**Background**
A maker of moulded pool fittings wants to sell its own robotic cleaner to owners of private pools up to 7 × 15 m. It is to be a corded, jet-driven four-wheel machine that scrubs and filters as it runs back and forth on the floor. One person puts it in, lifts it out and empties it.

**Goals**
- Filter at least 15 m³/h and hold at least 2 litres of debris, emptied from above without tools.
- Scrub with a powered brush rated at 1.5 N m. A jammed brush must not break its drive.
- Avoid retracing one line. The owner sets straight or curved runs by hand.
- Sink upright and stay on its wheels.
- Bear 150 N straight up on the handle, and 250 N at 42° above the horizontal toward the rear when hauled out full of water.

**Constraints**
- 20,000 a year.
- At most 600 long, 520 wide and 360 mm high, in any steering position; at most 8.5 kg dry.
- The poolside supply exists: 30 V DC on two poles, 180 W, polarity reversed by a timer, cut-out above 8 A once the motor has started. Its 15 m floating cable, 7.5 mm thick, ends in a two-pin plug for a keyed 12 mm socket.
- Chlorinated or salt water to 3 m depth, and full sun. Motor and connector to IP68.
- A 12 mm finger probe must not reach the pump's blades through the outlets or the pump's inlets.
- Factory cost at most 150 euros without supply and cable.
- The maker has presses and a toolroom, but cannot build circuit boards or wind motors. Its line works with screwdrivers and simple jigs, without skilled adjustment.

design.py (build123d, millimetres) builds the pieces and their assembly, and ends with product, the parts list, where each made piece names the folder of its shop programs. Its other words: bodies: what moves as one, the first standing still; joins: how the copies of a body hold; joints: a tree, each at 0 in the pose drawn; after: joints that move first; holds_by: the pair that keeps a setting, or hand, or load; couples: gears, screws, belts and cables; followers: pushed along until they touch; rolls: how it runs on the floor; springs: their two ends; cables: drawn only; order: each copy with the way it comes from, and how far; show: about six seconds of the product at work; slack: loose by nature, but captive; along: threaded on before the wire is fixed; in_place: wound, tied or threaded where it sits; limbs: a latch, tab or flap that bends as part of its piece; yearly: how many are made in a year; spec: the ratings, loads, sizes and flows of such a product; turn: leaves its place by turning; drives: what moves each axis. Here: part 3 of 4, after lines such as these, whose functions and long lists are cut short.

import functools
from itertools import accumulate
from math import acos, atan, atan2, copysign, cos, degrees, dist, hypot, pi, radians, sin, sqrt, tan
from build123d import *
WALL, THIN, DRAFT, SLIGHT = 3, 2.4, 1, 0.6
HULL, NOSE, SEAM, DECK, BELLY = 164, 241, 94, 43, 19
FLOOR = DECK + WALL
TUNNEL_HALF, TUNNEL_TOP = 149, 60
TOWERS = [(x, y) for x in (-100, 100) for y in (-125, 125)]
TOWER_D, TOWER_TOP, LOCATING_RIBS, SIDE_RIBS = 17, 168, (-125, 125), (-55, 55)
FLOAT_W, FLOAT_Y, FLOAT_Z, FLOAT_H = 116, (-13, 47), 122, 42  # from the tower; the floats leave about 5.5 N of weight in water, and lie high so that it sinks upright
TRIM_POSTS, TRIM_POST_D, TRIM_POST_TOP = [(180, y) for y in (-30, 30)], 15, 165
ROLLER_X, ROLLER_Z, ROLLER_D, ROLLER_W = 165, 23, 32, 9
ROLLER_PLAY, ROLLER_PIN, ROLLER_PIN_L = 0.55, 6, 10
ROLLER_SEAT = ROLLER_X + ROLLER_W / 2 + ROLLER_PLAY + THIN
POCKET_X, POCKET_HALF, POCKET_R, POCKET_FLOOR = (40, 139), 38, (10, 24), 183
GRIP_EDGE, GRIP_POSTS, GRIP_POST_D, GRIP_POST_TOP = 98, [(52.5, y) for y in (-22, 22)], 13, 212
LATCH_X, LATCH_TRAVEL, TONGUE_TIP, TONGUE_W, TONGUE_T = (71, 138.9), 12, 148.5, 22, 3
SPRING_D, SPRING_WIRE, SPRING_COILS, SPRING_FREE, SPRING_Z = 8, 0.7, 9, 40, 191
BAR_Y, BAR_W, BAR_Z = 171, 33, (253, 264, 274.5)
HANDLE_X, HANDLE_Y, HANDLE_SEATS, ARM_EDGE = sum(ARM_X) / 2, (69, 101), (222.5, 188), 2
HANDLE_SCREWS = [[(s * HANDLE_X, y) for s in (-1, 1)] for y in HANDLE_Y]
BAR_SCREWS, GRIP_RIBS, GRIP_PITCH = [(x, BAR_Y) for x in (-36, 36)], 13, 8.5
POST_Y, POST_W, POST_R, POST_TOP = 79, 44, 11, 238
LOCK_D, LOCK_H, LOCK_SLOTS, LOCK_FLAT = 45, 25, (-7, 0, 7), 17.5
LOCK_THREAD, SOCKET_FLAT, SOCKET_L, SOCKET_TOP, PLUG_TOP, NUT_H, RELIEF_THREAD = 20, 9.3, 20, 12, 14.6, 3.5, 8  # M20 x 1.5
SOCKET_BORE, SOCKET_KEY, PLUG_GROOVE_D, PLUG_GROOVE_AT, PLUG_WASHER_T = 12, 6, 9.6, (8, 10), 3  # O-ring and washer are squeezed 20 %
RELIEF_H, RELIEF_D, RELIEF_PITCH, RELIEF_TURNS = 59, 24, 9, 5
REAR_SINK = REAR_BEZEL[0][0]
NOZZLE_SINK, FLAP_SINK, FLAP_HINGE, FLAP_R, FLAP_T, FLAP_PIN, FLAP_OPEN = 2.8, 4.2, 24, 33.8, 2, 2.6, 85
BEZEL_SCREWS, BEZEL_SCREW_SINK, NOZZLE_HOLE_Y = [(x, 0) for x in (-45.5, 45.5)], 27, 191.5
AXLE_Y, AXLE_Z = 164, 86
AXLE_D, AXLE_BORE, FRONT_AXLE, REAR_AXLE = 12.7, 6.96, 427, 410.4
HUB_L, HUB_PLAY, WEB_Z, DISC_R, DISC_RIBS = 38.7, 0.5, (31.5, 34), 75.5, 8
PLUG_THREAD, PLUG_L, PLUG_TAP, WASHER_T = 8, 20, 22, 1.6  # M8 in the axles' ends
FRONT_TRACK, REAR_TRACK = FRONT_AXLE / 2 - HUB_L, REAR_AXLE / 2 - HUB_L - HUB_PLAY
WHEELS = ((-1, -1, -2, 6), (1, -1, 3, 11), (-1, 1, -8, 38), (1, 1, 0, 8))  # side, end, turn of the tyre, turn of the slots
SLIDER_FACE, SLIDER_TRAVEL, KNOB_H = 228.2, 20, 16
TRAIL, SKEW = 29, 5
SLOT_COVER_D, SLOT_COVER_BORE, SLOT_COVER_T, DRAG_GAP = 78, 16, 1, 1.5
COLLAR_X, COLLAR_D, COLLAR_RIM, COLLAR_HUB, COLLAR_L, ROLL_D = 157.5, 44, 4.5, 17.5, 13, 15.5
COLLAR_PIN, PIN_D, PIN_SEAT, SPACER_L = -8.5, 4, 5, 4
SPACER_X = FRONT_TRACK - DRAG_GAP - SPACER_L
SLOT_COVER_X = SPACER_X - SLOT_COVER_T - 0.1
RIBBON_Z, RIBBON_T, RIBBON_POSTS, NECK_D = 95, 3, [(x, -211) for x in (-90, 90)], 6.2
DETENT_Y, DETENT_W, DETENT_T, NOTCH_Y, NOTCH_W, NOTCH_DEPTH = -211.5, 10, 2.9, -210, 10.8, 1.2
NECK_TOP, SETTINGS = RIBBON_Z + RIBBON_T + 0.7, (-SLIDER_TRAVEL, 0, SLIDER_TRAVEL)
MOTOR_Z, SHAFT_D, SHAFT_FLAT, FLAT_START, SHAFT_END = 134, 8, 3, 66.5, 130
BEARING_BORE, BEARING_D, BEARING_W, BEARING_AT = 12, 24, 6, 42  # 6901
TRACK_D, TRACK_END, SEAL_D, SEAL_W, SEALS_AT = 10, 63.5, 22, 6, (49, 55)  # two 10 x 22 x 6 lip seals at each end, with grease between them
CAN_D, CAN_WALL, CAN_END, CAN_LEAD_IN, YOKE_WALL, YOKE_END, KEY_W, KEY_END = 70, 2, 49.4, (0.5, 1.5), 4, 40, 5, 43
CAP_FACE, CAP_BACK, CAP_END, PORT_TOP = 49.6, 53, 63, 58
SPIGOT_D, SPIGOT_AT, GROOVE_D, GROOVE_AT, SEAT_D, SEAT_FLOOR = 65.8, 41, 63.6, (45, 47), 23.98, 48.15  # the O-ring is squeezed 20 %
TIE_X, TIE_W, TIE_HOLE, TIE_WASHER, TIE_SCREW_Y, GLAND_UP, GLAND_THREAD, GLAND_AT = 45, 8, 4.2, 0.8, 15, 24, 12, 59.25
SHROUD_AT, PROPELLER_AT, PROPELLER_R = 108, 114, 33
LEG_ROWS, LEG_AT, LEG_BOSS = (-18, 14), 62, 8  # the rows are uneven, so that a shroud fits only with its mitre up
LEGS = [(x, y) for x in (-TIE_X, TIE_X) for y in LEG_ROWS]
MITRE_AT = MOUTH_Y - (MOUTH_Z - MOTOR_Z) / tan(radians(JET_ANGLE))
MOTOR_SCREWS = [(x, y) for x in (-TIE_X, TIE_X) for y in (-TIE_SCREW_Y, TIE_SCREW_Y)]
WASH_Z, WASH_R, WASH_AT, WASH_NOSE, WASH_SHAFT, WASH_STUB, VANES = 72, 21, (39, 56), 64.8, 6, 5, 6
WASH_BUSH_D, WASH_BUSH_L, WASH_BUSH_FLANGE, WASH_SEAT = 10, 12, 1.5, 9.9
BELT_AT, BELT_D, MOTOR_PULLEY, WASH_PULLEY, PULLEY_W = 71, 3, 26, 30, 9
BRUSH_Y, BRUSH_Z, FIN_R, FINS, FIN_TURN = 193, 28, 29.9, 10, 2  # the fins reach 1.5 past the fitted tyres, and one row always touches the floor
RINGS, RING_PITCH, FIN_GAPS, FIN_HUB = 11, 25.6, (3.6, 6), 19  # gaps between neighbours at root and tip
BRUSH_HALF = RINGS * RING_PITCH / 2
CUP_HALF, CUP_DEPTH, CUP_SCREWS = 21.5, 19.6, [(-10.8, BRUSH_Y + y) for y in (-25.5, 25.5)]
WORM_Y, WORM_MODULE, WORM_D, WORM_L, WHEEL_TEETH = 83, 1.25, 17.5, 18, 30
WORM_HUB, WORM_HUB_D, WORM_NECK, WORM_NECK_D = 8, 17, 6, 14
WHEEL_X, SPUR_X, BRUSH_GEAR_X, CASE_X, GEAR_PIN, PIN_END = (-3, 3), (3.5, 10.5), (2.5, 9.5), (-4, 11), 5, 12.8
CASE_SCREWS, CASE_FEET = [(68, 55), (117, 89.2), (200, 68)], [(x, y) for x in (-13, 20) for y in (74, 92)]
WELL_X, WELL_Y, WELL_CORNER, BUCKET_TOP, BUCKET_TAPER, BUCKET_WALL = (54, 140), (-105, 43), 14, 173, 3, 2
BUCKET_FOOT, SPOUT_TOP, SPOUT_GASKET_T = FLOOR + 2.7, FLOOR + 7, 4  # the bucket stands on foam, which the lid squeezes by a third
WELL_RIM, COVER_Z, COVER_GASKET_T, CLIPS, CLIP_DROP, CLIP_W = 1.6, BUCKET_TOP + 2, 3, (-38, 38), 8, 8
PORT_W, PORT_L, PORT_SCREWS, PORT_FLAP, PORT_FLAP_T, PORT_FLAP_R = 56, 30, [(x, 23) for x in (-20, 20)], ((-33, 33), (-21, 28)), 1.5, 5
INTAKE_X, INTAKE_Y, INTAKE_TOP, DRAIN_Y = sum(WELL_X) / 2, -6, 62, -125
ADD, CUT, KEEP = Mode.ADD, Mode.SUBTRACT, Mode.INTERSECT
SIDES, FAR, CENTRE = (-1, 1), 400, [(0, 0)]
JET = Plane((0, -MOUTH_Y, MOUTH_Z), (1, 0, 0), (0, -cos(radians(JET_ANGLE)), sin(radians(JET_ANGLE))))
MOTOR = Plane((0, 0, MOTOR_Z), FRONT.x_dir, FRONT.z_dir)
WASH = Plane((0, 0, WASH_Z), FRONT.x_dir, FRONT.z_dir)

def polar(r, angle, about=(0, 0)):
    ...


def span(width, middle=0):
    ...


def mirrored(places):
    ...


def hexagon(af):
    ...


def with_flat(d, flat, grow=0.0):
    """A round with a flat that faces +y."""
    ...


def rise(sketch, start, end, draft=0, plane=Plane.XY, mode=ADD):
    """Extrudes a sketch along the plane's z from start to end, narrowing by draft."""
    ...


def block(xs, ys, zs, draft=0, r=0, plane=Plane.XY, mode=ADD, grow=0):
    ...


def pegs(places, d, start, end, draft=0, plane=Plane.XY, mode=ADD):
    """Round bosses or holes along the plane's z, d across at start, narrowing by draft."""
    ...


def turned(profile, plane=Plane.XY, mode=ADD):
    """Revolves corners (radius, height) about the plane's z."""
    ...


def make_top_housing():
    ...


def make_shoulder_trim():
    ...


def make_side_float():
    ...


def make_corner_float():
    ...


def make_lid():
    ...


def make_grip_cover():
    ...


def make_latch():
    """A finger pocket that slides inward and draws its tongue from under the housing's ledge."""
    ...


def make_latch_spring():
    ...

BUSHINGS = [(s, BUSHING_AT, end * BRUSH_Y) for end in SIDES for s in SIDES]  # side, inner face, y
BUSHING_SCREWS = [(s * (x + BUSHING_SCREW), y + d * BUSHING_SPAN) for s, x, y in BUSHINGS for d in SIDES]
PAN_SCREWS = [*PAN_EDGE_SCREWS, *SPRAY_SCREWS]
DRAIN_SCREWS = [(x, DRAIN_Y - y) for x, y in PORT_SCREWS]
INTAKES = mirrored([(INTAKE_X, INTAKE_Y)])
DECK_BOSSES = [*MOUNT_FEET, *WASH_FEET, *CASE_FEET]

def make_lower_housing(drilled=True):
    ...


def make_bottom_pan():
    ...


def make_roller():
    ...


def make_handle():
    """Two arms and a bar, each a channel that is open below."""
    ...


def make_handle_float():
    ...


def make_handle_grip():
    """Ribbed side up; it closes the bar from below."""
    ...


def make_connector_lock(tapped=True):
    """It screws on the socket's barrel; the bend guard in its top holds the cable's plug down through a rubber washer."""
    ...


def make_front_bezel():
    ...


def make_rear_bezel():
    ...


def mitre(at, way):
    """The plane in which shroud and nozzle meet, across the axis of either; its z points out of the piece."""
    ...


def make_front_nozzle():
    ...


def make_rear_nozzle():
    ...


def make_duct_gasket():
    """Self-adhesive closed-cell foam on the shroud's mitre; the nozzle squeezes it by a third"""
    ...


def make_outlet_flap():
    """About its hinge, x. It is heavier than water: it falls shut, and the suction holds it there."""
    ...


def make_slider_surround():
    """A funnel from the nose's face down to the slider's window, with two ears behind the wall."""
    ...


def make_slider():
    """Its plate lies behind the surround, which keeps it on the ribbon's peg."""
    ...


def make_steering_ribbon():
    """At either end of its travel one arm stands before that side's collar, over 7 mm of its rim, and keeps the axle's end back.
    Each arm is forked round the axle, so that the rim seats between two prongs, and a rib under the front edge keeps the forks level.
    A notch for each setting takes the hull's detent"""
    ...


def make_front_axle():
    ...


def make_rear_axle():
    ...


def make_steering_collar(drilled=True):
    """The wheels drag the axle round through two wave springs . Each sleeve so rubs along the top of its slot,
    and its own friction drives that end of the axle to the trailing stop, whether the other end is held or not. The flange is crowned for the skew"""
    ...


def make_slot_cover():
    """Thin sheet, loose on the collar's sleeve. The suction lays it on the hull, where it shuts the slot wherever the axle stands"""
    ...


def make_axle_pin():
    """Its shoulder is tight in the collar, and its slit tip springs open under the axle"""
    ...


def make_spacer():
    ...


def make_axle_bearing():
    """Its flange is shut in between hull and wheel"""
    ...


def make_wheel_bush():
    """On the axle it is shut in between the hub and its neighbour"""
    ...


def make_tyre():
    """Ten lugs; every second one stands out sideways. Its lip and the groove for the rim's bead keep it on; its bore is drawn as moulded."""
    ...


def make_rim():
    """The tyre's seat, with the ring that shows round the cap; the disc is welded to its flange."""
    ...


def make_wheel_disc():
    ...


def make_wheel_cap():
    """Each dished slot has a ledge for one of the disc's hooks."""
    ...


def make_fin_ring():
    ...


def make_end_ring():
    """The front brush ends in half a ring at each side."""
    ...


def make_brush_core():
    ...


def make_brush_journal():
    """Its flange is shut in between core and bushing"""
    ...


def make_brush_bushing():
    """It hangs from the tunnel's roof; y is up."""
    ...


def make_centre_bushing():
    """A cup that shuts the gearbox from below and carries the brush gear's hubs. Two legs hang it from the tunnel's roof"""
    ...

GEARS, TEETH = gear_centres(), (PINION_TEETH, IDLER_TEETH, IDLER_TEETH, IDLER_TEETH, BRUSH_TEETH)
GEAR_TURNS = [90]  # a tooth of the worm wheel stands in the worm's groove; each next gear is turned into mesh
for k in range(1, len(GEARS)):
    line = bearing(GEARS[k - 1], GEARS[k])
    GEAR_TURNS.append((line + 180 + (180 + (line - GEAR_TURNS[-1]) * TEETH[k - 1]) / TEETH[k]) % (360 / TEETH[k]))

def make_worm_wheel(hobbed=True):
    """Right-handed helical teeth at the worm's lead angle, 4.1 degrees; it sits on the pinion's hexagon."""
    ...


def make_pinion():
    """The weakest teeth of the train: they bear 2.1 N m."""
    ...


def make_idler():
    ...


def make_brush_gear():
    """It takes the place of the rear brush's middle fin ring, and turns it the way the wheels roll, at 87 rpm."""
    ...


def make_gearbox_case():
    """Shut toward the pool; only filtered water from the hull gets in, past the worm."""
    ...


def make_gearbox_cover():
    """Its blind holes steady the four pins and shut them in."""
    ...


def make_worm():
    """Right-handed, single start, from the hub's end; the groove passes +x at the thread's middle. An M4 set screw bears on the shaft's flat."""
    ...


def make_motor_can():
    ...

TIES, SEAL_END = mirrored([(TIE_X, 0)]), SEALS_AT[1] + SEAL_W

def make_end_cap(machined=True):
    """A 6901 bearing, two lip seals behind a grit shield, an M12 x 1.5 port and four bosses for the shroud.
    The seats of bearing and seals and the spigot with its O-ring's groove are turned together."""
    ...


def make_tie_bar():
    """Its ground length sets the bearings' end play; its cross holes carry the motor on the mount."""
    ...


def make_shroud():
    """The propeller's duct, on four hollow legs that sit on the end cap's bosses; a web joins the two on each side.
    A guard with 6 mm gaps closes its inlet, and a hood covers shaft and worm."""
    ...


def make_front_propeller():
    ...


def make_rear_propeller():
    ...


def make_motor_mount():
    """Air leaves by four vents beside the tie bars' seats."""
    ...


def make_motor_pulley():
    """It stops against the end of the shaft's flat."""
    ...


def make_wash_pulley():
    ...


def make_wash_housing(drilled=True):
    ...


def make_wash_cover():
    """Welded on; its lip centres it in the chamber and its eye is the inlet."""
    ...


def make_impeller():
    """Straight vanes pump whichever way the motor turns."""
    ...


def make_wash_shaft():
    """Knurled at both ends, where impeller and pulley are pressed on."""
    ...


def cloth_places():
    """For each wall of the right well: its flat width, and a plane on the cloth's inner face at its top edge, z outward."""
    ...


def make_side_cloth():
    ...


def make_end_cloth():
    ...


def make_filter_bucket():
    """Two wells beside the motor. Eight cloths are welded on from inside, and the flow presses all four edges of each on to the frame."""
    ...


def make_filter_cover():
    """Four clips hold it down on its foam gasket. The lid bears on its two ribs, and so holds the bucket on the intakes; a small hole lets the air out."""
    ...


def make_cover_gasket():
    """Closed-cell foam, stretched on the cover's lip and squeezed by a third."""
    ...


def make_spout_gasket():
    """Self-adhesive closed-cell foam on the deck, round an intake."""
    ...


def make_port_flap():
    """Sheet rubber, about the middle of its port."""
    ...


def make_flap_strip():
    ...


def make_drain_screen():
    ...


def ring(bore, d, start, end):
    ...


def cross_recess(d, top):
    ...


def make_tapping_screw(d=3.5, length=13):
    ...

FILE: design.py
def make_propeller_screw():
    with BuildPart() as p:
        turned([(0, 3.1), (2.45, 3.1), (4, 1.4), (4, 0), (2, 0), (2, -9.5), (1.55, -10), (0, -10)])
        cross_recess(4, 3.1)
    return p.part


def make_tie_screw():
    with BuildPart() as p:
        turned([(0, 4), (3.15, 4), (3.5, 3.6), (3.5, 0), (2, 0), (2, -11.5), (1.55, -12), (0, -12)])
        rise(hexagon(3), 4, 1.8, mode=CUT)
    return p.part


def make_set_screw():
    with BuildPart() as p:
        turned([(0, 0), (2, 0), (2, -4.5), (1.55, -5), (0, -5)])
        rise(hexagon(2), 0, -1.9, mode=CUT)
    return p.part


def make_retaining_plug():
    r = PLUG_THREAD / 2
    with BuildPart() as p:
        turned([(0, 4.4), (2.9, 4.4), (6.35, 1.8), (7, 0.7), (7, 0), (r, 0), (r, 0.6 - PLUG_L), (r - 0.6, -PLUG_L), (0, -PLUG_L)])
        rise(hexagon(5), 4.4, 1.8, mode=CUT)
    return p.part


def make_dowel(length=18):
    r = GEAR_PIN / 2
    with BuildPart() as p:
        turned([(0, 0), (r - 0.5, 0), (r, 0.5), (r, length - 0.5), (r - 0.5, length), (0, length)])
    return p.part


def make_magnet_yoke():
    """Mild steel ring with two ferrite magnets (Y30), and at the rear the brush card with its two terminals, its thermal switch and the key that lines them up with the gland."""
    r = CAN_D / 2 - CAN_WALL
    with BuildPart() as p:
        add(ring(2 * (r - YOKE_WALL), 2 * r - 0.06, -YOKE_END, YOKE_END))
        with BuildSketch(Plane.XY.offset(-27)):
            Circle(r - 2)
            Circle(22.6, mode=CUT)
            Rectangle(16, 2 * r, mode=CUT)
        extrude(amount=54)
        add(ring(28, 2 * r - 2, -YOKE_END, 1.6 - YOKE_END))
        block(span(KEY_W), (0.3 - r, 2.8 - r), (-YOKE_END, -KEY_END))
        block(span(14), span(6, -22), (-YOKE_END, -YOKE_END - 3.5))
        for s in SIDES:
            block((s * 10.1, s * 26), span(6), (-YOKE_END, 5.5 - YOKE_END))
            block(span(0.8, s * 1.5), span(4.8, GLAND_UP), (-YOKE_END, -YOKE_END - 4))
    return p.part


def make_armature():
    """Twelve slots and a commutator at the rear. Each shaft end steps down from the bearing's seat to the seals' track, which is hard-chromed and ground,
    and by an 18 degree cone to 8 mm with a flat and an M4 hole: no bearing passes over the track, and no lip over an edge."""
    seat, track, r, step = BEARING_BORE / 2, TRACK_D / 2, SHAFT_D / 2, BEARING_AT + BEARING_W
    with BuildPart() as end:
        turned([(0, BEARING_AT), (seat, BEARING_AT), (seat, step - 0.4), (seat - 0.4, step), (track, step), (track, TRACK_END), (r, FLAT_START),
                (r, SHAFT_END - 0.5), (r - 0.5, SHAFT_END), (0, SHAFT_END)])
        block(span(SHAFT_D), (SHAFT_FLAT, SHAFT_D), (FLAT_START, SHAFT_END), mode=CUT)
        pegs(CENTRE, 4, SHAFT_END, SHAFT_END - 10, mode=CUT)
    with BuildPart() as p:
        turned([(0, BEARING_AT), (7.5, BEARING_AT), (7.5, 33), (18, 33, 5), (18, 25), (22, 25), (22, -25), (18, -25), (18, -33, 5),
                (10, -33), (10, -41), (7.5, -41), (7.5, -BEARING_AT), (0, -BEARING_AT)])
        with PolarLocations(22, 12):
            Box(5, 2, 50, mode=CUT)
        add([end.part, end.part.mirror(Plane.XY)])
    return p.part


def make_lip_seal():
    """Its rubber case is 0.2 over the bore; its lip faces the water."""
    r, track = SEAL_D / 2 + 0.1, TRACK_D / 2
    with BuildPart() as p:
        turned([(track + 0.6, 0), (r, 0), (r, SEAL_W), (r - 1.5, SEAL_W), (r - 1.5, 1.6), (track + 2, 1.6), (track + 2, 5.2), (track + 0.6, 5.2), (track - 0.1, 4.3), (track + 0.6, 3)])
    return p.part


def make_wash_bush():
    """Carbon-graphite, which runs on the water; it is changed from outside, behind the pulley."""
    bore, r, foot = WASH_SHAFT / 2 + 0.04, WASH_BUSH_D / 2, WASH_BUSH_FLANGE - WASH_BUSH_L
    with BuildPart() as p:
        turned([(bore + 0.3, foot), (r - 0.4, foot), (r, foot + 0.6), (r, 0), (r + 2, 0), (r + 2, WASH_BUSH_FLANGE), (bore, WASH_BUSH_FLANGE), (bore, foot + 0.3)])
    return p.part


def make_drag_spring():
    strip, steps = 0.12, 24
    height = lambda k: (DRAG_GAP - strip + 0.04) * (cos(6 * pi * k / steps) / 2) - (DRAG_GAP + strip) / 2
    edges = [Edge.make_spline([(*polar(d / 2, 360 * k / steps), height(k)) for k in range(steps)], periodic=True) for d in (13.2, 19)]
    with BuildPart() as p:
        add(Solid.extrude(Face.make_surface_from_curves(*edges), (0, 0, strip)))
    return p.part


def make_o_ring(bore=63, cord=1.5):
    with BuildPart() as p:
        Torus((bore + cord) / 2, cord / 2)
    return p.part


def make_gland():
    with BuildPart() as p:
        turned([(0, -8), (6, -8), (6, 5.5), (8.35, 5.5), (8.35, 16), (7.9, 17.2), (6, 22), (0, 22)])
        rise(hexagon(15), 0, 3.5)
        pegs(CENTRE, 6.5, -8, 22, mode=CUT)
    return p.part


def make_test_plug():
    with BuildPart() as p:
        turned([(0, -8), (6, -8), (6, 0), (8.5, 0), (8.5, 3, 1), (0, 3)])
        block(span(10), span(1.5), (3, 1.5), mode=CUT)
    return p.part


def make_belt():
    """About the motor's axis."""
    r0, r1, apart = MOTOR_PULLEY / 2, WASH_PULLEY / 2, MOTOR_Z - WASH_Z
    a, low = 90 - degrees(acos((r1 - r0) / apart)), (0, -apart)
    with BuildPart() as p:
        with BuildLine() as path:
            ThreePointArc(polar(r0, a), (0, r0), polar(r0, 180 - a))
            Line(polar(r0, 180 - a), polar(r1, 180 - a, low))
            ThreePointArc(polar(r1, 180 - a, low), (0, -apart - r1), polar(r1, a, low))
            Line(polar(r1, a, low), polar(r0, a))
        with BuildSketch(path.wire() ^ 0):
            Circle(BELT_D / 2)
        sweep(path=path.wire())
    return p.part


def make_socket():
    """A keyed socket at each end. It goes through the post from below, and its upper barrel's flat keeps it from turning."""
    with BuildPart() as p:
        turned([(0, -SOCKET_L), (LOCK_THREAD / 2, -SOCKET_L), (LOCK_THREAD / 2, -THIN - 3), (13, -THIN - 3), (13, -THIN), (0, -THIN)])
        rise(with_flat(LOCK_THREAD, SOCKET_FLAT), -THIN, SOCKET_TOP)
        for end in (Plane.XY, Plane(LEAD_PLUG)):
            pegs(CENTRE, SOCKET_BORE, SOCKET_TOP, -2, plane=end, mode=CUT)
            pegs(CENTRE, SOCKET_BORE + 1, SOCKET_TOP, SOCKET_TOP - 1, 27, end, CUT)
            block(span(2), (5, 6.5), (-2, SOCKET_KEY), plane=end)
    return p.part


LEAD_PLUG = Pos(0, 0, SOCKET_TOP - SOCKET_L) * Rot(0, 180, 0)


def make_lead_nut():
    """Captive on the motor's lead; it draws that plug into the socket."""
    with BuildPart() as p:
        rise(hexagon(24), PLUG_TOP - 11, PLUG_TOP + 2)
        pegs(CENTRE, LOCK_THREAD, PLUG_TOP - 11, PLUG_TOP, mode=CUT)
        pegs(CENTRE, 9, PLUG_TOP, PLUG_TOP + 2, mode=CUT)
    return p.part


def make_socket_nut():
    with BuildPart() as p:
        rise(hexagon(24), 0, NUT_H)
        pegs(CENTRE, LOCK_THREAD, 0, NUT_H, mode=CUT)
    return p.part


def make_plug():
    """Its O-ring seals in the socket's bore, however tight it is drawn."""
    r, groove, (z0, z1) = SOCKET_BORE / 2 - 0.1, PLUG_GROOVE_D / 2, PLUG_GROOVE_AT
    with BuildPart() as p:
        turned([(0, -1.5), (r - 0.5, -1.5), (r, -1), (r, z0), (groove, z0), (groove, z1), (r, z1), (r, SOCKET_TOP), (8.75, SOCKET_TOP), (8.75, PLUG_TOP), (0, PLUG_TOP)])
        block(span(2.2), (4.9, 6.5), (-2, SOCKET_KEY + 0.5), mode=CUT)
    return p.part


def make_strain_relief():
    """A spiral bend guard on an M20 x 1.5 thread."""
    r, collar, coil = RELIEF_D / 2, 5, 2.9
    height = RELIEF_PITCH * RELIEF_TURNS
    with BuildPart() as p:
        with BuildLine() as path:
            Helix(RELIEF_PITCH, height, r - coil - 0.3, (0, 0, collar - 1.5))
        with BuildSketch(path.line ^ 0):
            Circle(coil)
        sweep(is_frenet=True)
        turned([(4, -RELIEF_THREAD), (LOCK_THREAD / 2, -RELIEF_THREAD), (LOCK_THREAD / 2, 0), (r + 0.3, 0), (r + 0.3, collar + 2, 1.5), (4, collar + 2)])
        turned([(4, height), (r, height, 1), (r - 0.2, RELIEF_H, 2), (4, RELIEF_H)])
    return p.part


# Places

RIGHT, LEFT, AHEAD, ASTERN, UP, DOWN = (1, 0, 0), (-1, 0, 0), (0, -1, 0), (0, 1, 0), (0, 0, 1), (0, 0, -1)
HALF_TURNS, FLIP = (Rot(0, 0, 0), Rot(0, 0, 180)), Rot(180, 0, 0)
JETS, MOTOR_ENDS = ([turn * plane.location for turn in HALF_TURNS] for plane in (JET, MOTOR))  # front, rear
FLAPS = [jet * Pos(0, FLAP_HINGE, -sink - FLAP_SINK) for jet, sink in zip(JETS, (0, REAR_SINK))]
GEAR_PLACES = [Plane.YZ.location * Pos(*centre) * Rot(0, 0, turn) for centre, turn in zip(GEARS, GEAR_TURNS)]
BRUSHES = [Plane((0, end * BRUSH_Y, BRUSH_Z), AHEAD, LEFT).location * Rot(0, 0, FIN_TURN) for end in SIDES]
PORTS = [*[Pos(x, y, INTAKE_TOP) for x, y in INTAKES], Pos(0, DRAIN_Y, DECK) * FLIP]
WORM_START = WORM_Y + WORM_L / 2 + WORM_NECK + WORM_HUB
POST = Pos(0, POST_Y, POST_TOP)


def outward(s, x, y, z, toward=UP):
    """On an axis across the robot, x from the middle on side s, with z pointing out."""
    return Plane((s * x, y, z), toward, (s, 0, 0)).location


def wheel_place(s, end, turn):
    return outward(s, FRONT_TRACK if end < 0 else REAR_TRACK, end * AXLE_Y, AXLE_Z, AHEAD) * Rot(0, 0, -s * turn)


def from_above(places, z):
    return [Pos(x, y, z) for x, y in places]


def from_below(places, z):
    return [Pos(x, y, z) * FLIP for x, y in places]


HANGERS = [outward(s, x, y, BRUSH_Z, (0, s, 0)) for s, x, y in BUSHINGS]
TYRES = [wheel_place(s, end, turn) for s, end, turn, _ in WHEELS]
HUBS = [wheel_place(s, end, turn) for s, end, _, turn in WHEELS]
AXLE_ENDS = [outward(s, (FRONT_AXLE if end < 0 else REAR_AXLE) / 2, end * AXLE_Y, AXLE_Z) for s, end, _, _ in WHEELS]
RING_STEPS = [k + 0.5 for k in range(-(RINGS // 2), RINGS // 2)], [k - RINGS // 2 for k in range(RINGS)]  # front, rear
RING_PLACES = [brush * Pos(0, 0, k * RING_PITCH) for brush, steps in zip(BRUSHES, RING_STEPS) for k in steps if k]

if __name__ == "__main__":
    screw, tyre, rim, disc, cap, bush = make_tapping_screw(), make_tyre(), make_rim(), make_wheel_disc(), make_wheel_cap(), make_wheel_bush()
    trim, side_float, corner_float, grip_cover, latch = make_shoulder_trim(), make_side_float(), make_corner_float(), make_grip_cover(), make_latch()
    outlet_flap, fins, idler, end_cap = make_outlet_flap(), make_fin_ring(), make_idler(), make_end_cap()
    assembly = Compound(children=[
        Pos() * make_lower_housing(),  # Lower housing-1
        Pos() * make_top_housing(),  # Top housing-1
        *[place * make_tapping_screw(4.2, 16) for place in from_below(TOWERS, TOWER_TOP - WALL)],  # Tower screw
        *[Pos(x, y, FLOAT_Z) * HALF_TURNS[y < 0] * corner_float for x, y in TOWERS],  # Corner float
        *[turn * side_float for turn in HALF_TURNS],  # Side float
        *[turn * trim for turn in HALF_TURNS],  # Shoulder trim
        *[place * screw for place in from_below(mirrored(TRIM_POSTS), TRIM_POST_TOP - THIN)],  # Trim screw
        Pos() * make_bottom_pan(),  # Bottom pan-1
        *[place * screw for place in from_below(PAN_SCREWS, DECK - WALL)],  # Pan screw
        *[outward(s, ROLLER_X, 0, ROLLER_Z) * make_roller() for s in SIDES],  # Roller
        *[outward(s, ROLLER_X, 0, ROLLER_Z) * ring(3.6, ROLLER_PIN, *span(ROLLER_PIN_L)) for s in SIDES],  # Roller sleeve
        *[outward(s, ROLLER_SEAT, 0, ROLLER_Z) * make_tapping_screw(3.5, 22) for s in SIDES],  # Roller screw

        Pos(0, DRAIN_Y, FLOOR) * Rot(0, 0, 180) * make_drain_screen(),  # Drain screen-1
        *[place * make_tapping_screw(3.5, 16) for place in from_below(DRAIN_SCREWS, DECK - PORT_FLAP_T - THIN)],  # Drain screw

        Pos() * make_lid(),  # Lid-1
        *[turn * latch for turn in HALF_TURNS],  # Latch
        *[turn * outward(1, POCKET_X[0], 0, SPRING_Z) * make_latch_spring() for turn in HALF_TURNS],  # Latch spring
        *[turn * grip_cover for turn in HALF_TURNS],  # Grip cover
        *[place * screw for place in from_below(mirrored(GRIP_POSTS), GRIP_POST_TOP - THIN)],  # Lid screw

        Pos() * make_handle(),  # Handle-1
        Pos(0, BAR_Y, BAR_Z[0]) * make_handle_float(),  # Handle float-1
        Pos(0, BAR_Y, BAR_Z[0]) * FLIP * make_handle_grip(),  # Handle grip-1
        *[place * screw for place in from_below(BAR_SCREWS, BAR_Z[0] - THIN)],  # Grip screw
        *[place * make_tapping_screw(4.2, 19) for place in from_above(HANDLE_SCREWS[0], HANDLE_SEATS[0])],  # Front handle screw
        *[place * make_tapping_screw(4.2, 32) for place in from_below(HANDLE_SCREWS[1], HANDLE_SEATS[1])],  # Rear handle screw
        POST * make_socket(),  # Socket-1
        POST * make_socket_nut(),  # Socket nut-1
        POST * make_plug(),  # Plug-1
        POST * LEAD_PLUG * make_plug(),  # Lead plug-1
        POST * LEAD_PLUG * make_lead_nut(),  # Lead nut-1
        *[POST * end * Pos(0, 0, sum(PLUG_GROOVE_AT) / 2) * make_o_ring(9) for end in (Pos(), LEAD_PLUG)],  # Plug ring
        POST * Pos(0, 0, PLUG_TOP) * ring(8, 17, 0, PLUG_WASHER_T),  # Plug washer-1
        POST * make_connector_lock(),  # Connector lock-1
        POST * Pos(0, 0, LOCK_H) * make_strain_relief(),  # Strain relief-1

        JETS[0] * make_front_bezel(),  # Front bezel-1
        JETS[0] * make_front_nozzle(),  # Front nozzle-1
        JETS[1] * make_rear_bezel(),  # Rear bezel-1
        JETS[1] * make_rear_nozzle(),  # Rear nozzle-1
        *[place * outlet_flap for place in FLAPS],  # Outlet flap
        *[jet * place * screw for jet in JETS for place in from_below(BEZEL_SCREWS, -BEZEL_SCREW_SINK - WALL)],  # Bezel screw

        Pos() * make_slider_surround(),  # Slider surround-1
        Pos() * make_slider(),  # Slider-1
        Pos() * make_steering_ribbon(),  # Steering ribbon-1
        *[place * ring(6.4, 12, 0, 0.9) for place in from_above(RIBBON_POSTS, RIBBON_Z + RIBBON_T - 0.2)],  # Wave spring
        *[place * ring(4.3, 12, 0, 1) for place in from_above(RIBBON_POSTS, NECK_TOP)],  # Ribbon washer
        *[place * screw for place in from_above(RIBBON_POSTS, NECK_TOP + 1)],  # Ribbon screw

        outward(1, 0, -AXLE_Y, AXLE_Z) * make_front_axle(),  # Front axle-1
        *[outward(s, COLLAR_X, -AXLE_Y, AXLE_Z) * make_steering_collar() for s in SIDES],  # Steering collar
        *[Pos(s * (COLLAR_X + COLLAR_PIN), -AXLE_Y, AXLE_Z + COLLAR_HUB / 2) * make_axle_pin() for s in SIDES],  # Axle pin
        *[outward(s, SLOT_COVER_X, -AXLE_Y, AXLE_Z) * make_slot_cover() for s in SIDES],  # Slot cover
        *[outward(s, SPACER_X, -AXLE_Y, AXLE_Z) * make_spacer() for s in SIDES],  # Spacer
        *[outward(s, FRONT_TRACK, -AXLE_Y, AXLE_Z) * make_drag_spring() for s in SIDES],  # Drag spring
        outward(1, 0, AXLE_Y, AXLE_Z) * make_rear_axle(),  # Rear axle-1
        *[outward(s, HULL, AXLE_Y, AXLE_Z) * make_axle_bearing() for s in SIDES],  # Axle bearing
        *[place * tyre for place in TYRES],  # Tyre
        *[place * rim for place in HUBS],  # Rim
        *[place * disc for place in HUBS],  # Wheel disc
        *[place * cap for place in HUBS],  # Wheel cap
        *[place * end * bush for place in HUBS for end in (Pos(), Pos(0, 0, HUB_L) * FLIP)],  # Wheel bush
        *[place * ring(8.4, 16, 0, WASHER_T) for place in AXLE_ENDS],  # Wheel washer
        *[place * Pos(0, 0, WASHER_T) * make_retaining_plug() for place in AXLE_ENDS],  # Retaining plug

        *[place * make_brush_core() for place in BRUSHES],  # Brush core
        *[place * fins for place in RING_PLACES],  # Fin ring
        *[BRUSHES[0] * Pos(0, 0, s * (BRUSH_HALF - RING_PITCH / 4)) * make_end_ring() for s in SIDES],  # End ring
        *[place * end * Pos(0, 0, BRUSH_HALF) * make_brush_journal() for place in BRUSHES for end in (Pos(), FLIP)],  # Brush journal
        *[place * make_brush_bushing() for place in HANGERS],  # Brush bushing
        Pos(0, BRUSH_Y, BRUSH_Z) * make_centre_bushing(),  # Centre bushing-1
        *[place * screw for place in from_below(BUSHING_SCREWS, TUNNEL_TOP - WALL)],  # Bushing screw
        *[place * make_tapping_screw(3.5, 16) for place in from_below(CUP_SCREWS, TUNNEL_TOP - WALL)],  # Cup screw

        Plane.YZ.location * make_gearbox_case(),  # Gearbox case-1
        Plane.YZ.location * make_gearbox_cover(),  # Gearbox cover-1
        GEAR_PLACES[0] * make_worm_wheel(),  # Worm wheel-1
        GEAR_PLACES[0] * make_pinion(),  # Pinion-1
        *[place * idler for place in GEAR_PLACES[1:-1]],  # Idler
        GEAR_PLACES[-1] * make_brush_gear(),  # Brush gear-1
        GEAR_PLACES[0] * Pos(0, 0, PIN_END - 22) * make_dowel(22),  # Wheel pin-1
        *[place * Pos(0, 0, PIN_END - 18) * make_dowel(18) for place in GEAR_PLACES[1:-1]],  # Idler pin
        *[outward(1, CASE_X[1] + WALL, y, z) * screw for y, z in CASE_SCREWS],  # Gearbox screw
        *[place * screw for place in from_above(DECK_BOSSES, FLOOR + WALL)],  # Foot screw

        Pos() * make_motor_mount(),  # Motor mount-1
        *[place * make_tapping_screw(3.5, 19) for place in from_above(MOTOR_SCREWS, MOTOR_Z + TIE_W / 2)],  # Motor screw
        MOTOR.location * make_motor_can(),  # Motor can-1
        MOTOR.location * make_magnet_yoke(),  # Magnet yoke-1
        MOTOR.location * make_armature(),  # Armature-1
        *[end * end_cap for end in MOTOR_ENDS],  # End cap
        *[end * Pos(0, 0, BEARING_AT) * ring(BEARING_BORE, 15.8, 0, BEARING_W) for end in MOTOR_ENDS],  # Inner ring
        *[end * Pos(0, 0, BEARING_AT) * ring(16.4, BEARING_D, 0, BEARING_W) for end in MOTOR_ENDS],  # Outer ring
        *[end * Pos(0, 0, at) * make_lip_seal() for end in MOTOR_ENDS for at in SEALS_AT],  # Lip seal
        *[end * Pos(0, 0, sum(GROOVE_AT) / 2) * make_o_ring() for end in MOTOR_ENDS],  # O-ring
        *[end * Pos(0, GLAND_UP, PORT_TOP) * ring(GLAND_THREAD, 16, 0, 1.5) for end in MOTOR_ENDS],  # Sealing washer
        MOTOR_ENDS[0] * Pos(0, GLAND_UP, GLAND_AT) * make_test_plug(),  # Test plug-1
        MOTOR_ENDS[1] * Pos(0, GLAND_UP, GLAND_AT) * make_gland(),  # Gland-1
        *[MOTOR.location * Pos(*tie) * make_tie_bar() for tie in TIES],  # Tie bar
        *[end * make_shroud() for end in MOTOR_ENDS],  # Shroud
        *[end * mitre(MITRE_AT, 1).location * make_duct_gasket() for end in MOTOR_ENDS],  # Duct gasket
        *[end * place * screw for end in MOTOR_ENDS for place in from_above(LEGS, LEG_AT + WALL)],  # Shroud screw
        *[end * place * ring(4.3, 9, 0, TIE_WASHER) for end in MOTOR_ENDS for place in from_above(TIES, CAP_BACK)],  # Tie washer
        *[end * place * make_tie_screw() for end in MOTOR_ENDS for place in from_above(TIES, CAP_BACK + TIE_WASHER)],  # Tie screw
        MOTOR_ENDS[0] * Pos(0, 0, PROPELLER_AT) * make_front_propeller(),  # Front propeller-1
        MOTOR_ENDS[1] * Pos(0, 0, PROPELLER_AT) * make_rear_propeller(),  # Rear propeller-1
        *[end * Pos(0, 0, SHAFT_END + WALL) * make_propeller_screw() for end in MOTOR_ENDS],  # Propeller screw
        Plane((0, WORM_START, MOTOR_Z), DOWN, AHEAD).location * make_worm(),  # Worm-1
        Pos(0, WORM_START - WORM_HUB / 2, MOTOR_Z + SHAFT_FLAT + 5) * make_set_screw(),  # Set screw-1

        MOTOR.location * Pos(0, 0, BELT_AT) * make_motor_pulley(),  # Motor pulley-1
        MOTOR.location * Pos(0, 0, BELT_AT) * make_belt(),  # Belt-1
        WASH.location * Pos(0, 0, BELT_AT) * make_wash_pulley(),  # Wash pulley-1
        WASH.location * make_wash_housing(),  # Wash housing-1
        WASH.location * Pos(0, 0, WASH_NOSE) * make_wash_bush(),  # Wash bush-1
        WASH.location * make_wash_cover(),  # Wash cover-1
        WASH.location * make_wash_shaft(),  # Wash shaft-1
        WASH.location * make_impeller(),  # Impeller-1

        Pos() * make_filter_bucket(),  # Filter bucket-1
        *[Pos(x - INTAKE_X) * plane.location * make_side_cloth() for x, _ in INTAKES for _, plane in cloth_places()[:2]],  # Side cloth
        *[Pos(x - INTAKE_X) * plane.location * make_end_cloth() for x, _ in INTAKES for _, plane in cloth_places()[2:]],  # End cloth
        *[Pos(x, sum(WELL_Y) / 2, COVER_Z) * make_filter_cover() for x, _ in INTAKES],  # Filter cover
        *[Pos(x, sum(WELL_Y) / 2, COVER_Z - COVER_GASKET_T) * make_cover_gasket() for x, _ in INTAKES],  # Cover gasket
        *[place * make_spout_gasket() for place in from_above(INTAKES, FLOOR)],  # Spout gasket
        *[port * make_port_flap() for port in PORTS],  # Port flap
        *[port * Pos(0, 0, PORT_FLAP_T) * make_flap_strip() for port in PORTS],  # Flap strip
        *[port * place * screw for port in PORTS[:2] for place in from_above(PORT_SCREWS, PORT_FLAP_T + THIN)],  # Intake screw
    ])


# The product

def copies(name, last, first=1):
    return [f"{name}-{k}" for k in range(first, last + 1)]


def pairs(these, those, how):
    return [[a, b, how] for a, b in zip(these, those)]


def put(names, way, travel):
    return {"put": [names] if isinstance(names, str) else names, "from": list(way), "travel": travel}


def first(name):
    return {"put": [name]}


def group(name, *steps):
    return {"group": name, "steps": list(steps)}


def hinge(name, on, at, axis, **more):
    return {"name": name, "type": "hinge", "on": on, "moves": name, "at": list(at), "axis": list(axis), **more}


def slide(name, on, at, axis, travel, **more):
    return {"name": name, "type": "slide", "on": on, "moves": name, "at": list(at), "axis": list(axis), "range": list(travel), **more}


def thread(male, d, pitch, start, end, y=0):
    return {"male": male, "d": d, "pitch": pitch, "from": [0, y, start], "to": [0, y, end]}


GREY, BLUE, BLACK, WHITE, STEEL = "#7b8083 plastic", "#0b5fc0 plastic", "#1c1c1c plastic", "white plastic", "stainless steel 316"
MADE = {  # material, finish: pieces
    ("ASA", GREY): ("Top housing", "Lower housing", "Lid", "Grip cover", "Slider surround", "Wheel cap"),
    ("ASA", BLUE): ("Bottom pan", "Shoulder trim", "Front bezel", "Rear bezel"),
    ("ASA", BLACK): ("Front nozzle", "Rear nozzle", "Shroud"),
    ("ASA", WHITE): ("Connector lock",),
    ("PP", BLUE): ("Rim",),
    ("PP", BLACK): ("Wheel disc", "Handle grip", "Steering ribbon", "Drain screen", "Flap strip"),
    ("PP", GREY): ("Slot cover",),
    ("PP", WHITE): ("Filter bucket", "Filter cover"),
    ("PP-GF30", GREY): ("Handle",),
    ("PP-GF30", BLACK): ("Motor mount", "Front propeller", "Rear propeller"),
    ("PBT-GF30", BLACK): ("End cap",),
    ("acetal (POM)", BLUE): ("Slider",),
    ("acetal (POM)", BLACK): ("Latch", "Roller", "Steering collar", "Axle pin", "Axle bearing", "Brush bushing", "Centre bushing",
                              "Gearbox case", "Gearbox cover", "Wash housing", "Wash cover"),
    ("acetal (POM)", WHITE): ("Outlet flap", "Wheel bush", "Brush journal", "Worm wheel", "Pinion", "Idler", "Brush gear", "Motor pulley", "Wash pulley", "Impeller"),
    ("PA6", BLACK): ("Spacer",),
    ("PVC", GREY): ("Brush core",),
    ("TPE", "#2a2827 plastic"): ("Tyre",),
    ("TPE", BLUE): ("Fin ring", "End ring"),
    ("rubber EPDM", "black rubber"): ("Port flap",),
    ("foam", WHITE): ("Side float", "Corner float", "Handle float"),  # closed-cell
    ("foam", "black rubber"): ("Duct gasket", "Cover gasket", "Spout gasket"),
    ("felt", WHITE): ("Side cloth", "End cloth"),  # polypropylene filter felt
    ("phenolic laminate", BLACK): ("Front axle", "Rear axle"),
    (STEEL, "stainless steel"): ("Motor can", "Tie bar", "Worm", "Wash shaft"),
    ("stainless steel 304", "stainless steel"): ("Latch spring",),
}
STAINLESS = {
    "TAPPING 3.5x13": ("Trim screw", "Pan screw", "Lid screw", "Grip screw", "Bezel screw", "Ribbon screw", "Bushing screw", "Gearbox screw", "Foot screw", "Intake screw", "Shroud screw"),
    "TAPPING 3.5x16": ("Drain screw", "Cup screw"), "TAPPING 3.5x19": ("Motor screw",), "TAPPING 3.5x22": ("Roller screw",),
    "TAPPING 4.2x16": ("Tower screw",), "TAPPING 4.2x19": ("Front handle screw",), "TAPPING 4.2x32": ("Rear handle screw",),
    "ISO4762 M4x12": ("Tie screw",), "ISO7045 M4x10": ("Propeller screw",), "ISO4026 M4x5": ("Set screw",),  # these three go in with thread locker
    "ISO2338 5x18": ("Idler pin",), "ISO2338 5x22": ("Wheel pin",), "ISO7089 M4": ("Tie washer",),
    "washer DIN 9021, 4.3 x 12 x 1": ("Ribbon washer",), "spacer sleeve 6 x 3.6 x 10": ("Roller sleeve",),
}
MOTOR_SET = "permanent-magnet DC motor set 30 V 6 A, 135 W at 2900 rpm, with 120 C thermal switch"
PIECES = {
    **{name: {"folder": name.lower().replace(" ", "_"), "material": material, "finish": finish} for (material, finish), names in MADE.items() for name in names},
    **{name: {"bought": size, "material": STEEL, "finish": "stainless steel"} for size, names in STAINLESS.items() for name in names},
    "Magnet yoke": {"bought": MOTOR_SET, "material": "steel", "finish": "zinc steel", "grams": 665},
    "Armature": {"bought": MOTOR_SET, "material": STEEL, "finish": "copper", "grams": 690,
                 "threads": [thread(False, 4, 0.7, s * SHAFT_END, s * (SHAFT_END - 10)) for s in SIDES]},
    "Inner ring": {"bought": "BEARING 6901"},
    "Outer ring": {"bought": "BEARING 6901"},
    "Lip seal": {"bought": "shaft seal 10 x 22 x 6, stainless spring", "material": "rubber FKM", "finish": "black rubber", "grams": 4},
    "O-ring": {"bought": "ORING 63x1.5", "material": "rubber EPDM"},
    "Plug ring": {"bought": "ORING 9x1.5", "material": "rubber EPDM"},
    "Plug washer": {"bought": "rubber washer 8 x 17 x 3", "material": "rubber EPDM", "finish": "black rubber"},
    "Wash bush": {"bought": "flanged plain bush 6 x 10 x 12, carbon-graphite", "material": "carbon", "finish": BLACK, "grams": 1.3},
    "Sealing washer": {"bought": "sealing washer 12 x 16 x 1.5", "material": "rubber EPDM", "finish": "black rubber"},
    "Gland": {"bought": "GLAND M12"},
    "Test plug": {"bought": "blanking plug M12 x 1.5, IP68", "material": "PA6", "finish": BLACK, "grams": 2, "threads": [thread(True, GLAND_THREAD, 1.5, 0, -8)]},
    "Belt": {"bought": "endless round belt 3 mm, 200 long, polyurethane", "material": "TPU", "finish": "#e07820 plastic", "grams": 2},  # drawn stretched by 6 %
    "Wave spring": {"bought": "wave spring 6.4 x 12 x 0.15, 12 N at 0.7 mm", "material": "stainless spring steel 301", "finish": "stainless steel", "grams": 0.1, "flexible": True},
    "Drag spring": {"bought": "wave spring 13.2 x 19 x 0.12, 2.4 free, 8 N at 1.5 mm", "material": "stainless spring steel 301", "finish": "stainless steel", "grams": 0.14, "flexible": True},
    "Retaining plug": {"bought": "ISO7380 M8x20", "material": "PA6", "finish": BLACK},  # a nylon screw in the axle's end
    "Wheel washer": {"bought": "NYLON M8"},
    "Socket": {"bought": "two-pin bulkhead socket, both ends, 30 V 15 A, IP68, M20 x 1.5", "material": "PA6", "finish": BLACK, "grams": 14,
               "threads": [thread(True, LOCK_THREAD, 1.5, -THIN, SOCKET_TOP), thread(True, LOCK_THREAD, 1.5, -THIN - 3, -SOCKET_L)]},
    "Lead plug": {"bought": "two-pin moulded plug 30 V 15 A, IP68, of the motor's lead", "material": "TPU", "finish": BLACK, "grams": 10},
    "Lead nut": {"bought": "coupling nut M20 x 1.5", "material": "PA6", "finish": BLACK, "grams": 4, "threads": [thread(False, LOCK_THREAD, 1.5, PLUG_TOP - 11, PLUG_TOP)]},
    "Socket nut": {"bought": "gland locknut M20 x 1.5, 24 across flats", "material": STEEL, "finish": "stainless steel", "threads": [thread(False, LOCK_THREAD, 1.5, 0, NUT_H)]},
    "Plug": {"bought": "two-pin moulded plug 30 V 15 A, IP68, of the floating cable", "material": "TPU", "finish": BLACK, "grams": 10},
    "Strain relief": {"bought": "spiral bend guard M20 x 1.5", "material": "PA6", "finish": WHITE, "grams": 13, "threads": [thread(True, LOCK_THREAD, 1.5, 0, -RELIEF_THREAD)]},
}

WHEEL_NAMES = [f"{'front' if end < 0 else 'rear'} {'left' if s < 0 else 'right'} wheel" for s, end, _, _ in WHEELS]
GEAR_NAMES = ("worm wheel", "first idler", "second idler", "third idler", "rear brush")
GEAR_COPIES = ("Pinion-1", *copies("Idler", 3), "Brush gear-1")
RING_COPIES = ["End ring-1", *copies("Fin ring", RINGS - 1), "End ring-2"], copies("Fin ring", 2 * RINGS - 2, RINGS)
CLOTHS, LATCHES_OPEN = [*copies("Side cloth", 4), *copies("End cloth", 4)], {"right latch": LATCH_TRAVEL, "left latch": LATCH_TRAVEL}
PORT_NAMES, PORT_HINGE, PORT_OPEN = ("left intake", "right intake", "drain"), PORT_L / 2 + 1, 80
LID_LIFT, BUCKET_LIFT, RUN = 260, 200, 400
JET_OUT = [tuple(Plane(jet).z_dir) for jet in JETS]


def back(way):
    return [-v for v in way]


def wheel_steps(k):
    out, n = (WHEELS[k][0], 0, 0), k + 1
    return [group(WHEEL_NAMES[k], first(f"Rim-{n}"), put(f"Wheel disc-{n}", back(out), 45), put(f"Tyre-{n}", out, 50),
                  put(f"Wheel bush-{2 * n - 1}", back(out), 10), put(f"Wheel bush-{2 * n}", out, 15)),
            put("@" + WHEEL_NAMES[k], out, 60), put(f"Wheel washer-{n}", out, 15), put(f"Retaining plug-{n}", out, 35), put(f"Wheel cap-{n}", out, 30)]


def brush_steps(k, name, *middle):
    """Rings go on from each side, the innermost first."""
    rings, reach = RING_COPIES[k], 2 * BRUSH_HALF
    right, left = rings[:len(rings) // 2][::-1], rings[len(rings) // 2:]
    return group(name, first(f"Brush core-{k + 1}"), *[put(n, LEFT, reach) for n in (*middle, *left)], *[put(n, RIGHT, reach) for n in right],
                 *[put(f"{piece}-{2 * k + n}", way, 15) for piece in ("Brush journal", "Brush bushing") for n, way in ((1, LEFT), (2, RIGHT))])


def cap_steps(n, name, out):
    return group(name, first(f"End cap-{n}"), *[put(f"Lip seal-{k}", back(out), 25) for k in (2 * n, 2 * n - 1)], put(f"O-ring-{n}", back(out), 10))


def pump_steps(n, end, out):
    return [{"put": [f"Shroud-{n}"], "path": [[0, 30 * out[1], 0], [0, 0, 60]]}, put(copies("Shroud screw", n * len(LEGS))[-len(LEGS):], out, 65), put(f"{end} propeller-1", out, 55),
            put(f"Propeller screw-{n}", out, 45), put(f"Duct gasket-{n}", out, 10)]


def jet_steps(n, end):
    out = JET_OUT[n - 1]
    return [put(f"{end} nozzle-1", back(out), 50), put(f"Outlet flap-{n}", out, 20), put(f"{end} bezel-1", out, 60), put(copies("Bezel screw", 2 * n, 2 * n - 1), back(out), 15)]


def cable(d, finish, *stations):
    return {"d": d, "finish": finish, "through": [["frame", list(at), list(way)] for at, way in stations]}


LEAD_Z, LEAD_BEND, SHEATH_END, GLAND_END, LEAD_END = MOTOR_Z + GLAND_UP, 21, GLAND_AT - 9, GLAND_AT + 22, POST_TOP - SOCKET_L + SOCKET_TOP - PLUG_TOP
LOOP_X, LOOP_Z = 100, 166  # the lead's service loop lies behind the right well: the top lifts 200 mm before it is unplugged

product = {
    "name": "Robotic pool cleaner",
    "yearly": 20000,
    "pieces": PIECES,
    "bodies": {
        "frame": ["Lower housing-1"],
        "steering": ["Front axle-1", *[copy for name in ("Steering collar", "Axle pin", "Spacer", "Drag spring", "Wheel washer", "Retaining plug") for copy in copies(name, 2)]],
        **{name: [f"Tyre-{n}", f"Rim-{n}", f"Wheel disc-{n}", f"Wheel cap-{n}", *copies("Wheel bush", 2 * n, 2 * n - 1)] for n, name in enumerate(WHEEL_NAMES, 1)},
        "left cover": ["Slot cover-1"], "right cover": ["Slot cover-2"],
        "slider": ["Slider-1", "Steering ribbon-1"],
        "motor": ["Armature-1", *copies("Inner ring", 2), "Front propeller-1", "Rear propeller-1", *copies("Propeller screw", 2), "Worm-1", "Set screw-1", "Motor pulley-1"],
        "worm wheel": ["Worm wheel-1", "Pinion-1"],
        **{name: [copy] for name, copy in zip(GEAR_NAMES[1:-1], GEAR_COPIES[1:])},
        "front brush": ["Brush core-1", *RING_COPIES[0], *copies("Brush journal", 2)],
        "rear brush": ["Brush core-2", *RING_COPIES[1], *copies("Brush journal", 4, 3), "Brush gear-1"],
        "wash pump": ["Wash shaft-1", "Impeller-1", "Wash pulley-1"],
        "front flap": ["Outlet flap-1"], "rear flap": ["Outlet flap-2"], "left roller": ["Roller-1"], "right roller": ["Roller-2"],
        "lid": ["Lid-1", *copies("Grip cover", 2), *copies("Lid screw", 4), *copies("Latch spring", 2)],
        "right latch": ["Latch-1"], "left latch": ["Latch-2"],
        "filter": ["Filter bucket-1", *CLOTHS, *copies("Filter cover", 2), *copies("Cover gasket", 2), *copies("Port flap", 2), *copies("Flap strip", 2), *copies("Intake screw", 4)],
    },
    "joins": [
        *pairs(copies("Corner float", 4), ["Lower housing-1"] * 4, "press"),
        *pairs(copies("Side float", 2), ["Top housing-1"] * 2, "press"), ["Handle float-1", "Handle-1", "press"],
        *pairs(copies("Axle pin", 2), ["Front axle-1"] * 2, "snap"), *pairs(copies("Axle pin", 2), copies("Steering collar", 2), "press"),
        *pairs(copies("Axle bearing", 2), ["Rear axle-1"] * 2, "press"),
        *pairs(copies("Tyre", 4), copies("Rim", 4), "press"),
        *pairs(copies("Wheel disc", 4), copies("Rim", 4), "weld"),
        *pairs(copies("Wheel cap", 4), copies("Wheel disc", 4), "snap"),
        *pairs(copies("Wheel bush", 8), sorted(copies("Wheel disc", 4) * 2), "press"),
        *pairs(copies("Brush journal", 4), sorted(copies("Brush core", 2) * 2), "press"),
        *pairs(["Wheel pin-1", *copies("Idler pin", 3)], ["Gearbox case-1"] * 4, "press"),
        ["Worm wheel-1", "Pinion-1", "press"], ["Wash bush-1", "Wash housing-1", "press"],
        *pairs([*copies("Inner ring", 2), "Motor pulley-1"], ["Armature-1"] * 3, "press"),
        *pairs(copies("Outer ring", 2), copies("End cap", 2), "press"), *pairs(copies("Lip seal", 4), sorted(copies("End cap", 2) * 2), "press"),
        *pairs(copies("Duct gasket", 2), copies("Shroud", 2), "glue"), *pairs(copies("Spout gasket", 2), ["Lower housing-1"] * 2, "glue"),
        *pairs(["Impeller-1", "Wash pulley-1"], ["Wash shaft-1"] * 2, "press"),
        ["Magnet yoke-1", "Motor can-1", "glue"], ["Wash cover-1", "Wash housing-1", "weld"], ["Slider-1", "Steering ribbon-1", "press"],
        *pairs(["Filter bucket-1"] * 8, CLOTHS, "weld"),
        *pairs(copies("Filter cover", 2), ["Filter bucket-1"] * 2, "snap"), *pairs(copies("Cover gasket", 2), copies("Filter cover", 2), "press"),
    ],
    "joints": [
        # The front axle also turns about itself, with its wheels
        {"name": "steering", "type": "turn-slide", "on": "frame", "moves": "steering", "at": [0, -AXLE_Y, AXLE_Z], "axis": list(ASTERN),
         "about": list(UP), "range": {"slide": [-TRAIL, 0], "turn": [-SKEW, SKEW]}, "after": {"steering.slide": -TRAIL / 2}, "holds_by": "load"},
        *[hinge(name, "steering" if end < 0 else "frame", place.position, RIGHT) for name, (_, end, _, _), place in zip(WHEEL_NAMES, WHEELS, HUBS)],
        # The slot covers are loose on their sleeves: they also spin, and slide in to the hull
        *[{"name": name, "type": "ball", "on": "steering", "moves": name, "at": [s * (SLOT_COVER_X + SLOT_COVER_T / 2), -AXLE_Y, AXLE_Z], "axis": list(UP), "slack": True,
           "range": {way: [-0.5, 0.5] for way in ("tilt", "lean", "turn")}} for name, s in zip(("left cover", "right cover"), SIDES)],
        slide("slider", "frame", (0, -SLIDER_FACE, SEAM), RIGHT, span(2 * SLIDER_TRAVEL), holds_by=["Wave spring-1", "Steering ribbon-1"]),
        hinge("motor", "frame", MOTOR.origin, ASTERN),
        *[hinge(name, "frame", (0, *centre), RIGHT) for name, centre in zip(GEAR_NAMES, GEARS)],
        hinge("front brush", "frame", (0, -BRUSH_Y, BRUSH_Z), RIGHT),
        hinge("wash pump", "frame", (0, -WASH_AT[1], WASH_Z), ASTERN),
        *[hinge(name, "frame", place.position, axis, range=[0, FLAP_OPEN], holds_by="load") for name, place, axis in zip(("front flap", "rear flap"), FLAPS, (LEFT, RIGHT))],
        *[hinge(name, "frame", (s * ROLLER_X, 0, ROLLER_Z), RIGHT) for name, s in zip(("left roller", "right roller"), SIDES)],
        slide("lid", "frame", (0, 0, POCKET_FLOOR), UP, (0, LID_LIFT), comes_out=True, holds_by="hand", after=LATCHES_OPEN),
        *[slide(name, "lid", (s * sum(LATCH_X) / 2, 0, POCKET_FLOOR), (-s, 0, 0), (0, LATCH_TRAVEL)) for name, s in zip(LATCHES_OPEN, (1, -1))],
        slide("filter", "frame", (0, sum(WELL_Y) / 2, BUCKET_FOOT), UP, (0, BUCKET_LIFT), comes_out=True, holds_by="hand", after={"lid": LID_LIFT}),
    ],
    "couples": [
        {"follows": "worm wheel", "drive": "motor", "ratio": 1 / WHEEL_TEETH, "between": ["Worm wheel-1", "Worm-1"]},
        *[{"follows": GEAR_NAMES[k + 1], "drive": GEAR_NAMES[k], "ratio": -TEETH[k] / TEETH[k + 1], "between": [GEAR_COPIES[k + 1], GEAR_COPIES[k]]} for k in range(len(GEARS) - 1)],
        {"follows": "wash pump", "drive": "motor", "between": ["Wash pulley-1", "Motor pulley-1"], "belt": "Belt-1"},
    ],
    "drives": [{"joint": "motor", "by": ["Magnet yoke-1", "Armature-1"], "rated": 0.44, "peak": 0.9, "speed": 2900 * 6}],
    "rolls": {"along": list(AHEAD), "wheels": [[name, f"Tyre-{n}"] for n, name in enumerate(WHEEL_NAMES, 1)]},  # pushed by the jet; no wheel is driven
    "limbs": [
        *[{"name": name, "of": f"Port flap-{n}", "box": [[PORT_FLAP[0][0], PORT_FLAP[1][0], 0], [PORT_FLAP[0][1], PORT_HINGE, PORT_FLAP_T]],
           "at": list((port * Pos(0, PORT_HINGE, PORT_FLAP_T / 2)).position), "axis": list(LEFT), "range": [0, PORT_OPEN]}
          for n, (name, port) in enumerate(zip(PORT_NAMES, PORTS), 1)],
        {"name": "detent", "of": "Lower housing-1", "box": [[-DETENT_W, DETENT_Y - 1, TUNNEL_TOP + WALL + 0.5], [DETENT_W, DETENT_Y + DETENT_T + 1, NECK_TOP]],
         "at": [0, DETENT_Y + DETENT_T / 2, TUNNEL_TOP + WALL + 0.5], "axis": list(LEFT), "range": [0, 2.5]},
    ],
    "followers": [{"joint": "detent", "between": ["detent", "Steering ribbon-1"], "toward": -1}],
    "springs": [
        {"copy": f"Latch spring-{n}", "from": ["lid", [s * POCKET_X[0], 0, SPRING_Z]], "to": [name, [s * LATCH_X[0], 0, SPRING_Z]]}
        for n, name, s in zip((1, 2), LATCHES_OPEN, (1, -1))
    ],
    # Electrics. One rail: 30 V DC, 6 A (12 A at the start, cut off above 8 A after it), either polarity, from the switch-mode supply on the pool's edge, which holds
    # the switch, the fuse, the reversing timer and the current cut-out. Floating cable, two plugs in one socket and a round lead of 2 x 1.5 mm2 take it through
    # the gland and the motor's thermal switch to its brushes.
    # The robot itself has no board, sensor, brake or stop button. The supply is left out, and the 15 m cable ends at the bend guard
    "cables": [
        *[cable(2.4, finish, ((x, YOKE_END + 4, LEAD_Z), ASTERN), ((x, SHEATH_END, LEAD_Z), ASTERN)) for x, finish in ((-1.5, "red plastic"), (1.5, "black plastic"))],
        cable(6.4, "black rubber", ((0, SHEATH_END, LEAD_Z), ASTERN), ((0, GLAND_END, LEAD_Z), ASTERN), ((LEAD_BEND, GLAND_END + LEAD_BEND, LEAD_Z + 3), RIGHT),
              ((LOOP_X, GLAND_END + LEAD_BEND, LOOP_Z), RIGHT), ((LOOP_X + LEAD_BEND, GLAND_END, LOOP_Z), AHEAD), ((LOOP_X, GLAND_END - LEAD_BEND, LOOP_Z), LEFT),
              ((LEAD_BEND, POST_Y, LEAD_END - LEAD_BEND - 5), LEFT), ((0, POST_Y, LEAD_END - 5), UP), ((0, POST_Y, LEAD_END), UP)),
        cable(7.5, "light grey plastic", *[((0, POST_Y, POST_TOP + z), UP) for z in (PLUG_TOP, LOCK_H + RELIEF_H)]),
    ],
    "order": [
        first("Lower housing-1"),
        *[group(f"roller {n}", first(f"Roller-{n}"), put(f"Roller sleeve-{n}", RIGHT, 15)) for n in (1, 2)],

        group("pan", first("Bottom pan-1"), put("@roller 1", DOWN, 30), put("Roller screw-1", LEFT, 30), put("@roller 2", DOWN, 30), put("Roller screw-2", RIGHT, 30)),
        put("@pan", DOWN, 20), put(copies("Pan screw", len(PAN_SCREWS)), DOWN, 40), put(copies("Spout gasket", 2), UP, 15),
        put("Drain screen-1", UP, 130), put("Port flap-3", DOWN, 30), put("Flap strip-3", DOWN, 30), put(copies("Drain screw", 2), DOWN, 40),
        group("worm wheel", first("Pinion-1"), put("Worm wheel-1", LEFT, 10)),
        group("gearbox", first("Gearbox case-1"), put(["Wheel pin-1", *copies("Idler pin", 3)], RIGHT, 25), *[put(copy, RIGHT, 20) for copy in ("@worm wheel", *GEAR_COPIES[1:-1])],
              put("Gearbox cover-1", RIGHT, 10), put(copies("Gearbox screw", 3), RIGHT, 15)),
        put("@gearbox", UP, 150),
        group("impeller", first("Wash shaft-1"), put("Impeller-1", ASTERN, 20)),
        group("wash pump", first("Wash housing-1"), put("Wash bush-1", AHEAD, 15), put("@impeller", ASTERN, 40), put("Wash pulley-1", AHEAD, 15), put("Wash cover-1", ASTERN, 10)),
        put("@wash pump", UP, 130), put("Motor mount-1", UP, 130), put(copies("Foot screw", len(DECK_BOSSES)), UP, 20),
        group("front axle", first("Front axle-1"), put("Steering collar-1", LEFT, 75), put("Steering collar-2", RIGHT, 75), put(copies("Axle pin", 2), UP, 25)),
        group("rear axle", first("Rear axle-1"), put("Axle bearing-1", LEFT, 50), put("Axle bearing-2", RIGHT, 50)),
        put("@front axle", UP, 100), put("@rear axle", UP, 100),
        cap_steps(1, "front cap", AHEAD), cap_steps(2, "rear cap", ASTERN),
        group("rotor", first("Armature-1"), put(["Inner ring-1", "Outer ring-1"], AHEAD, 90)),
        group("motor", first("Motor can-1"), put("Magnet yoke-1", ASTERN, 95), put("@rotor", AHEAD, 180), put(["Inner ring-2", "Outer ring-2"], ASTERN, 90),
              put("@front cap", AHEAD, 90), put("@rear cap", ASTERN, 90), put(copies("Tie bar", 2), DOWN, 50),
              *[put(copies(name, 2 * n, 2 * n - 1), out, 15) for n, out in ((1, AHEAD), (2, ASTERN)) for name in ("Tie washer", "Tie screw")],
              put("Sealing washer-2", ASTERN, 5), put("Gland-1", ASTERN, 12), put("Sealing washer-1", AHEAD, 5), put("Test plug-1", AHEAD, 12),  # shut and leak-tested
              put("Worm-1", ASTERN, 60), put("Set screw-1", UP, 6), *pump_steps(2, "Rear", ASTERN), put("Motor pulley-1", AHEAD, 66)),
        put("@motor", UP, 100), put(copies("Motor screw", 4), UP, 25),
        {"put": ["Belt-1"], "in_place": "threaded"},  # passed over the shaft's end and stretched on the pulleys
        *pump_steps(1, "Front", AHEAD),
        group("selector", first("Steering ribbon-1"), put("Slider-1", AHEAD, 10), put("Slider surround-1", AHEAD, 20)),
        put("@selector", UP, 60), *[put(copies(name, 2), UP, 15) for name in ("Wave spring", "Ribbon washer", "Ribbon screw")],
        put(copies("Corner float", 4), UP, 60),
        *[group(f"cover {n}", first(f"Filter cover-{n}"), put(f"Cover gasket-{n}", DOWN, 20)) for n in (1, 2)],
        *[group(name.lower(), first(f"{name}-1"), put(f"Plug ring-{n}", way, 12)) for n, name, way in ((1, "Plug", DOWN), (2, "Lead plug", UP))],
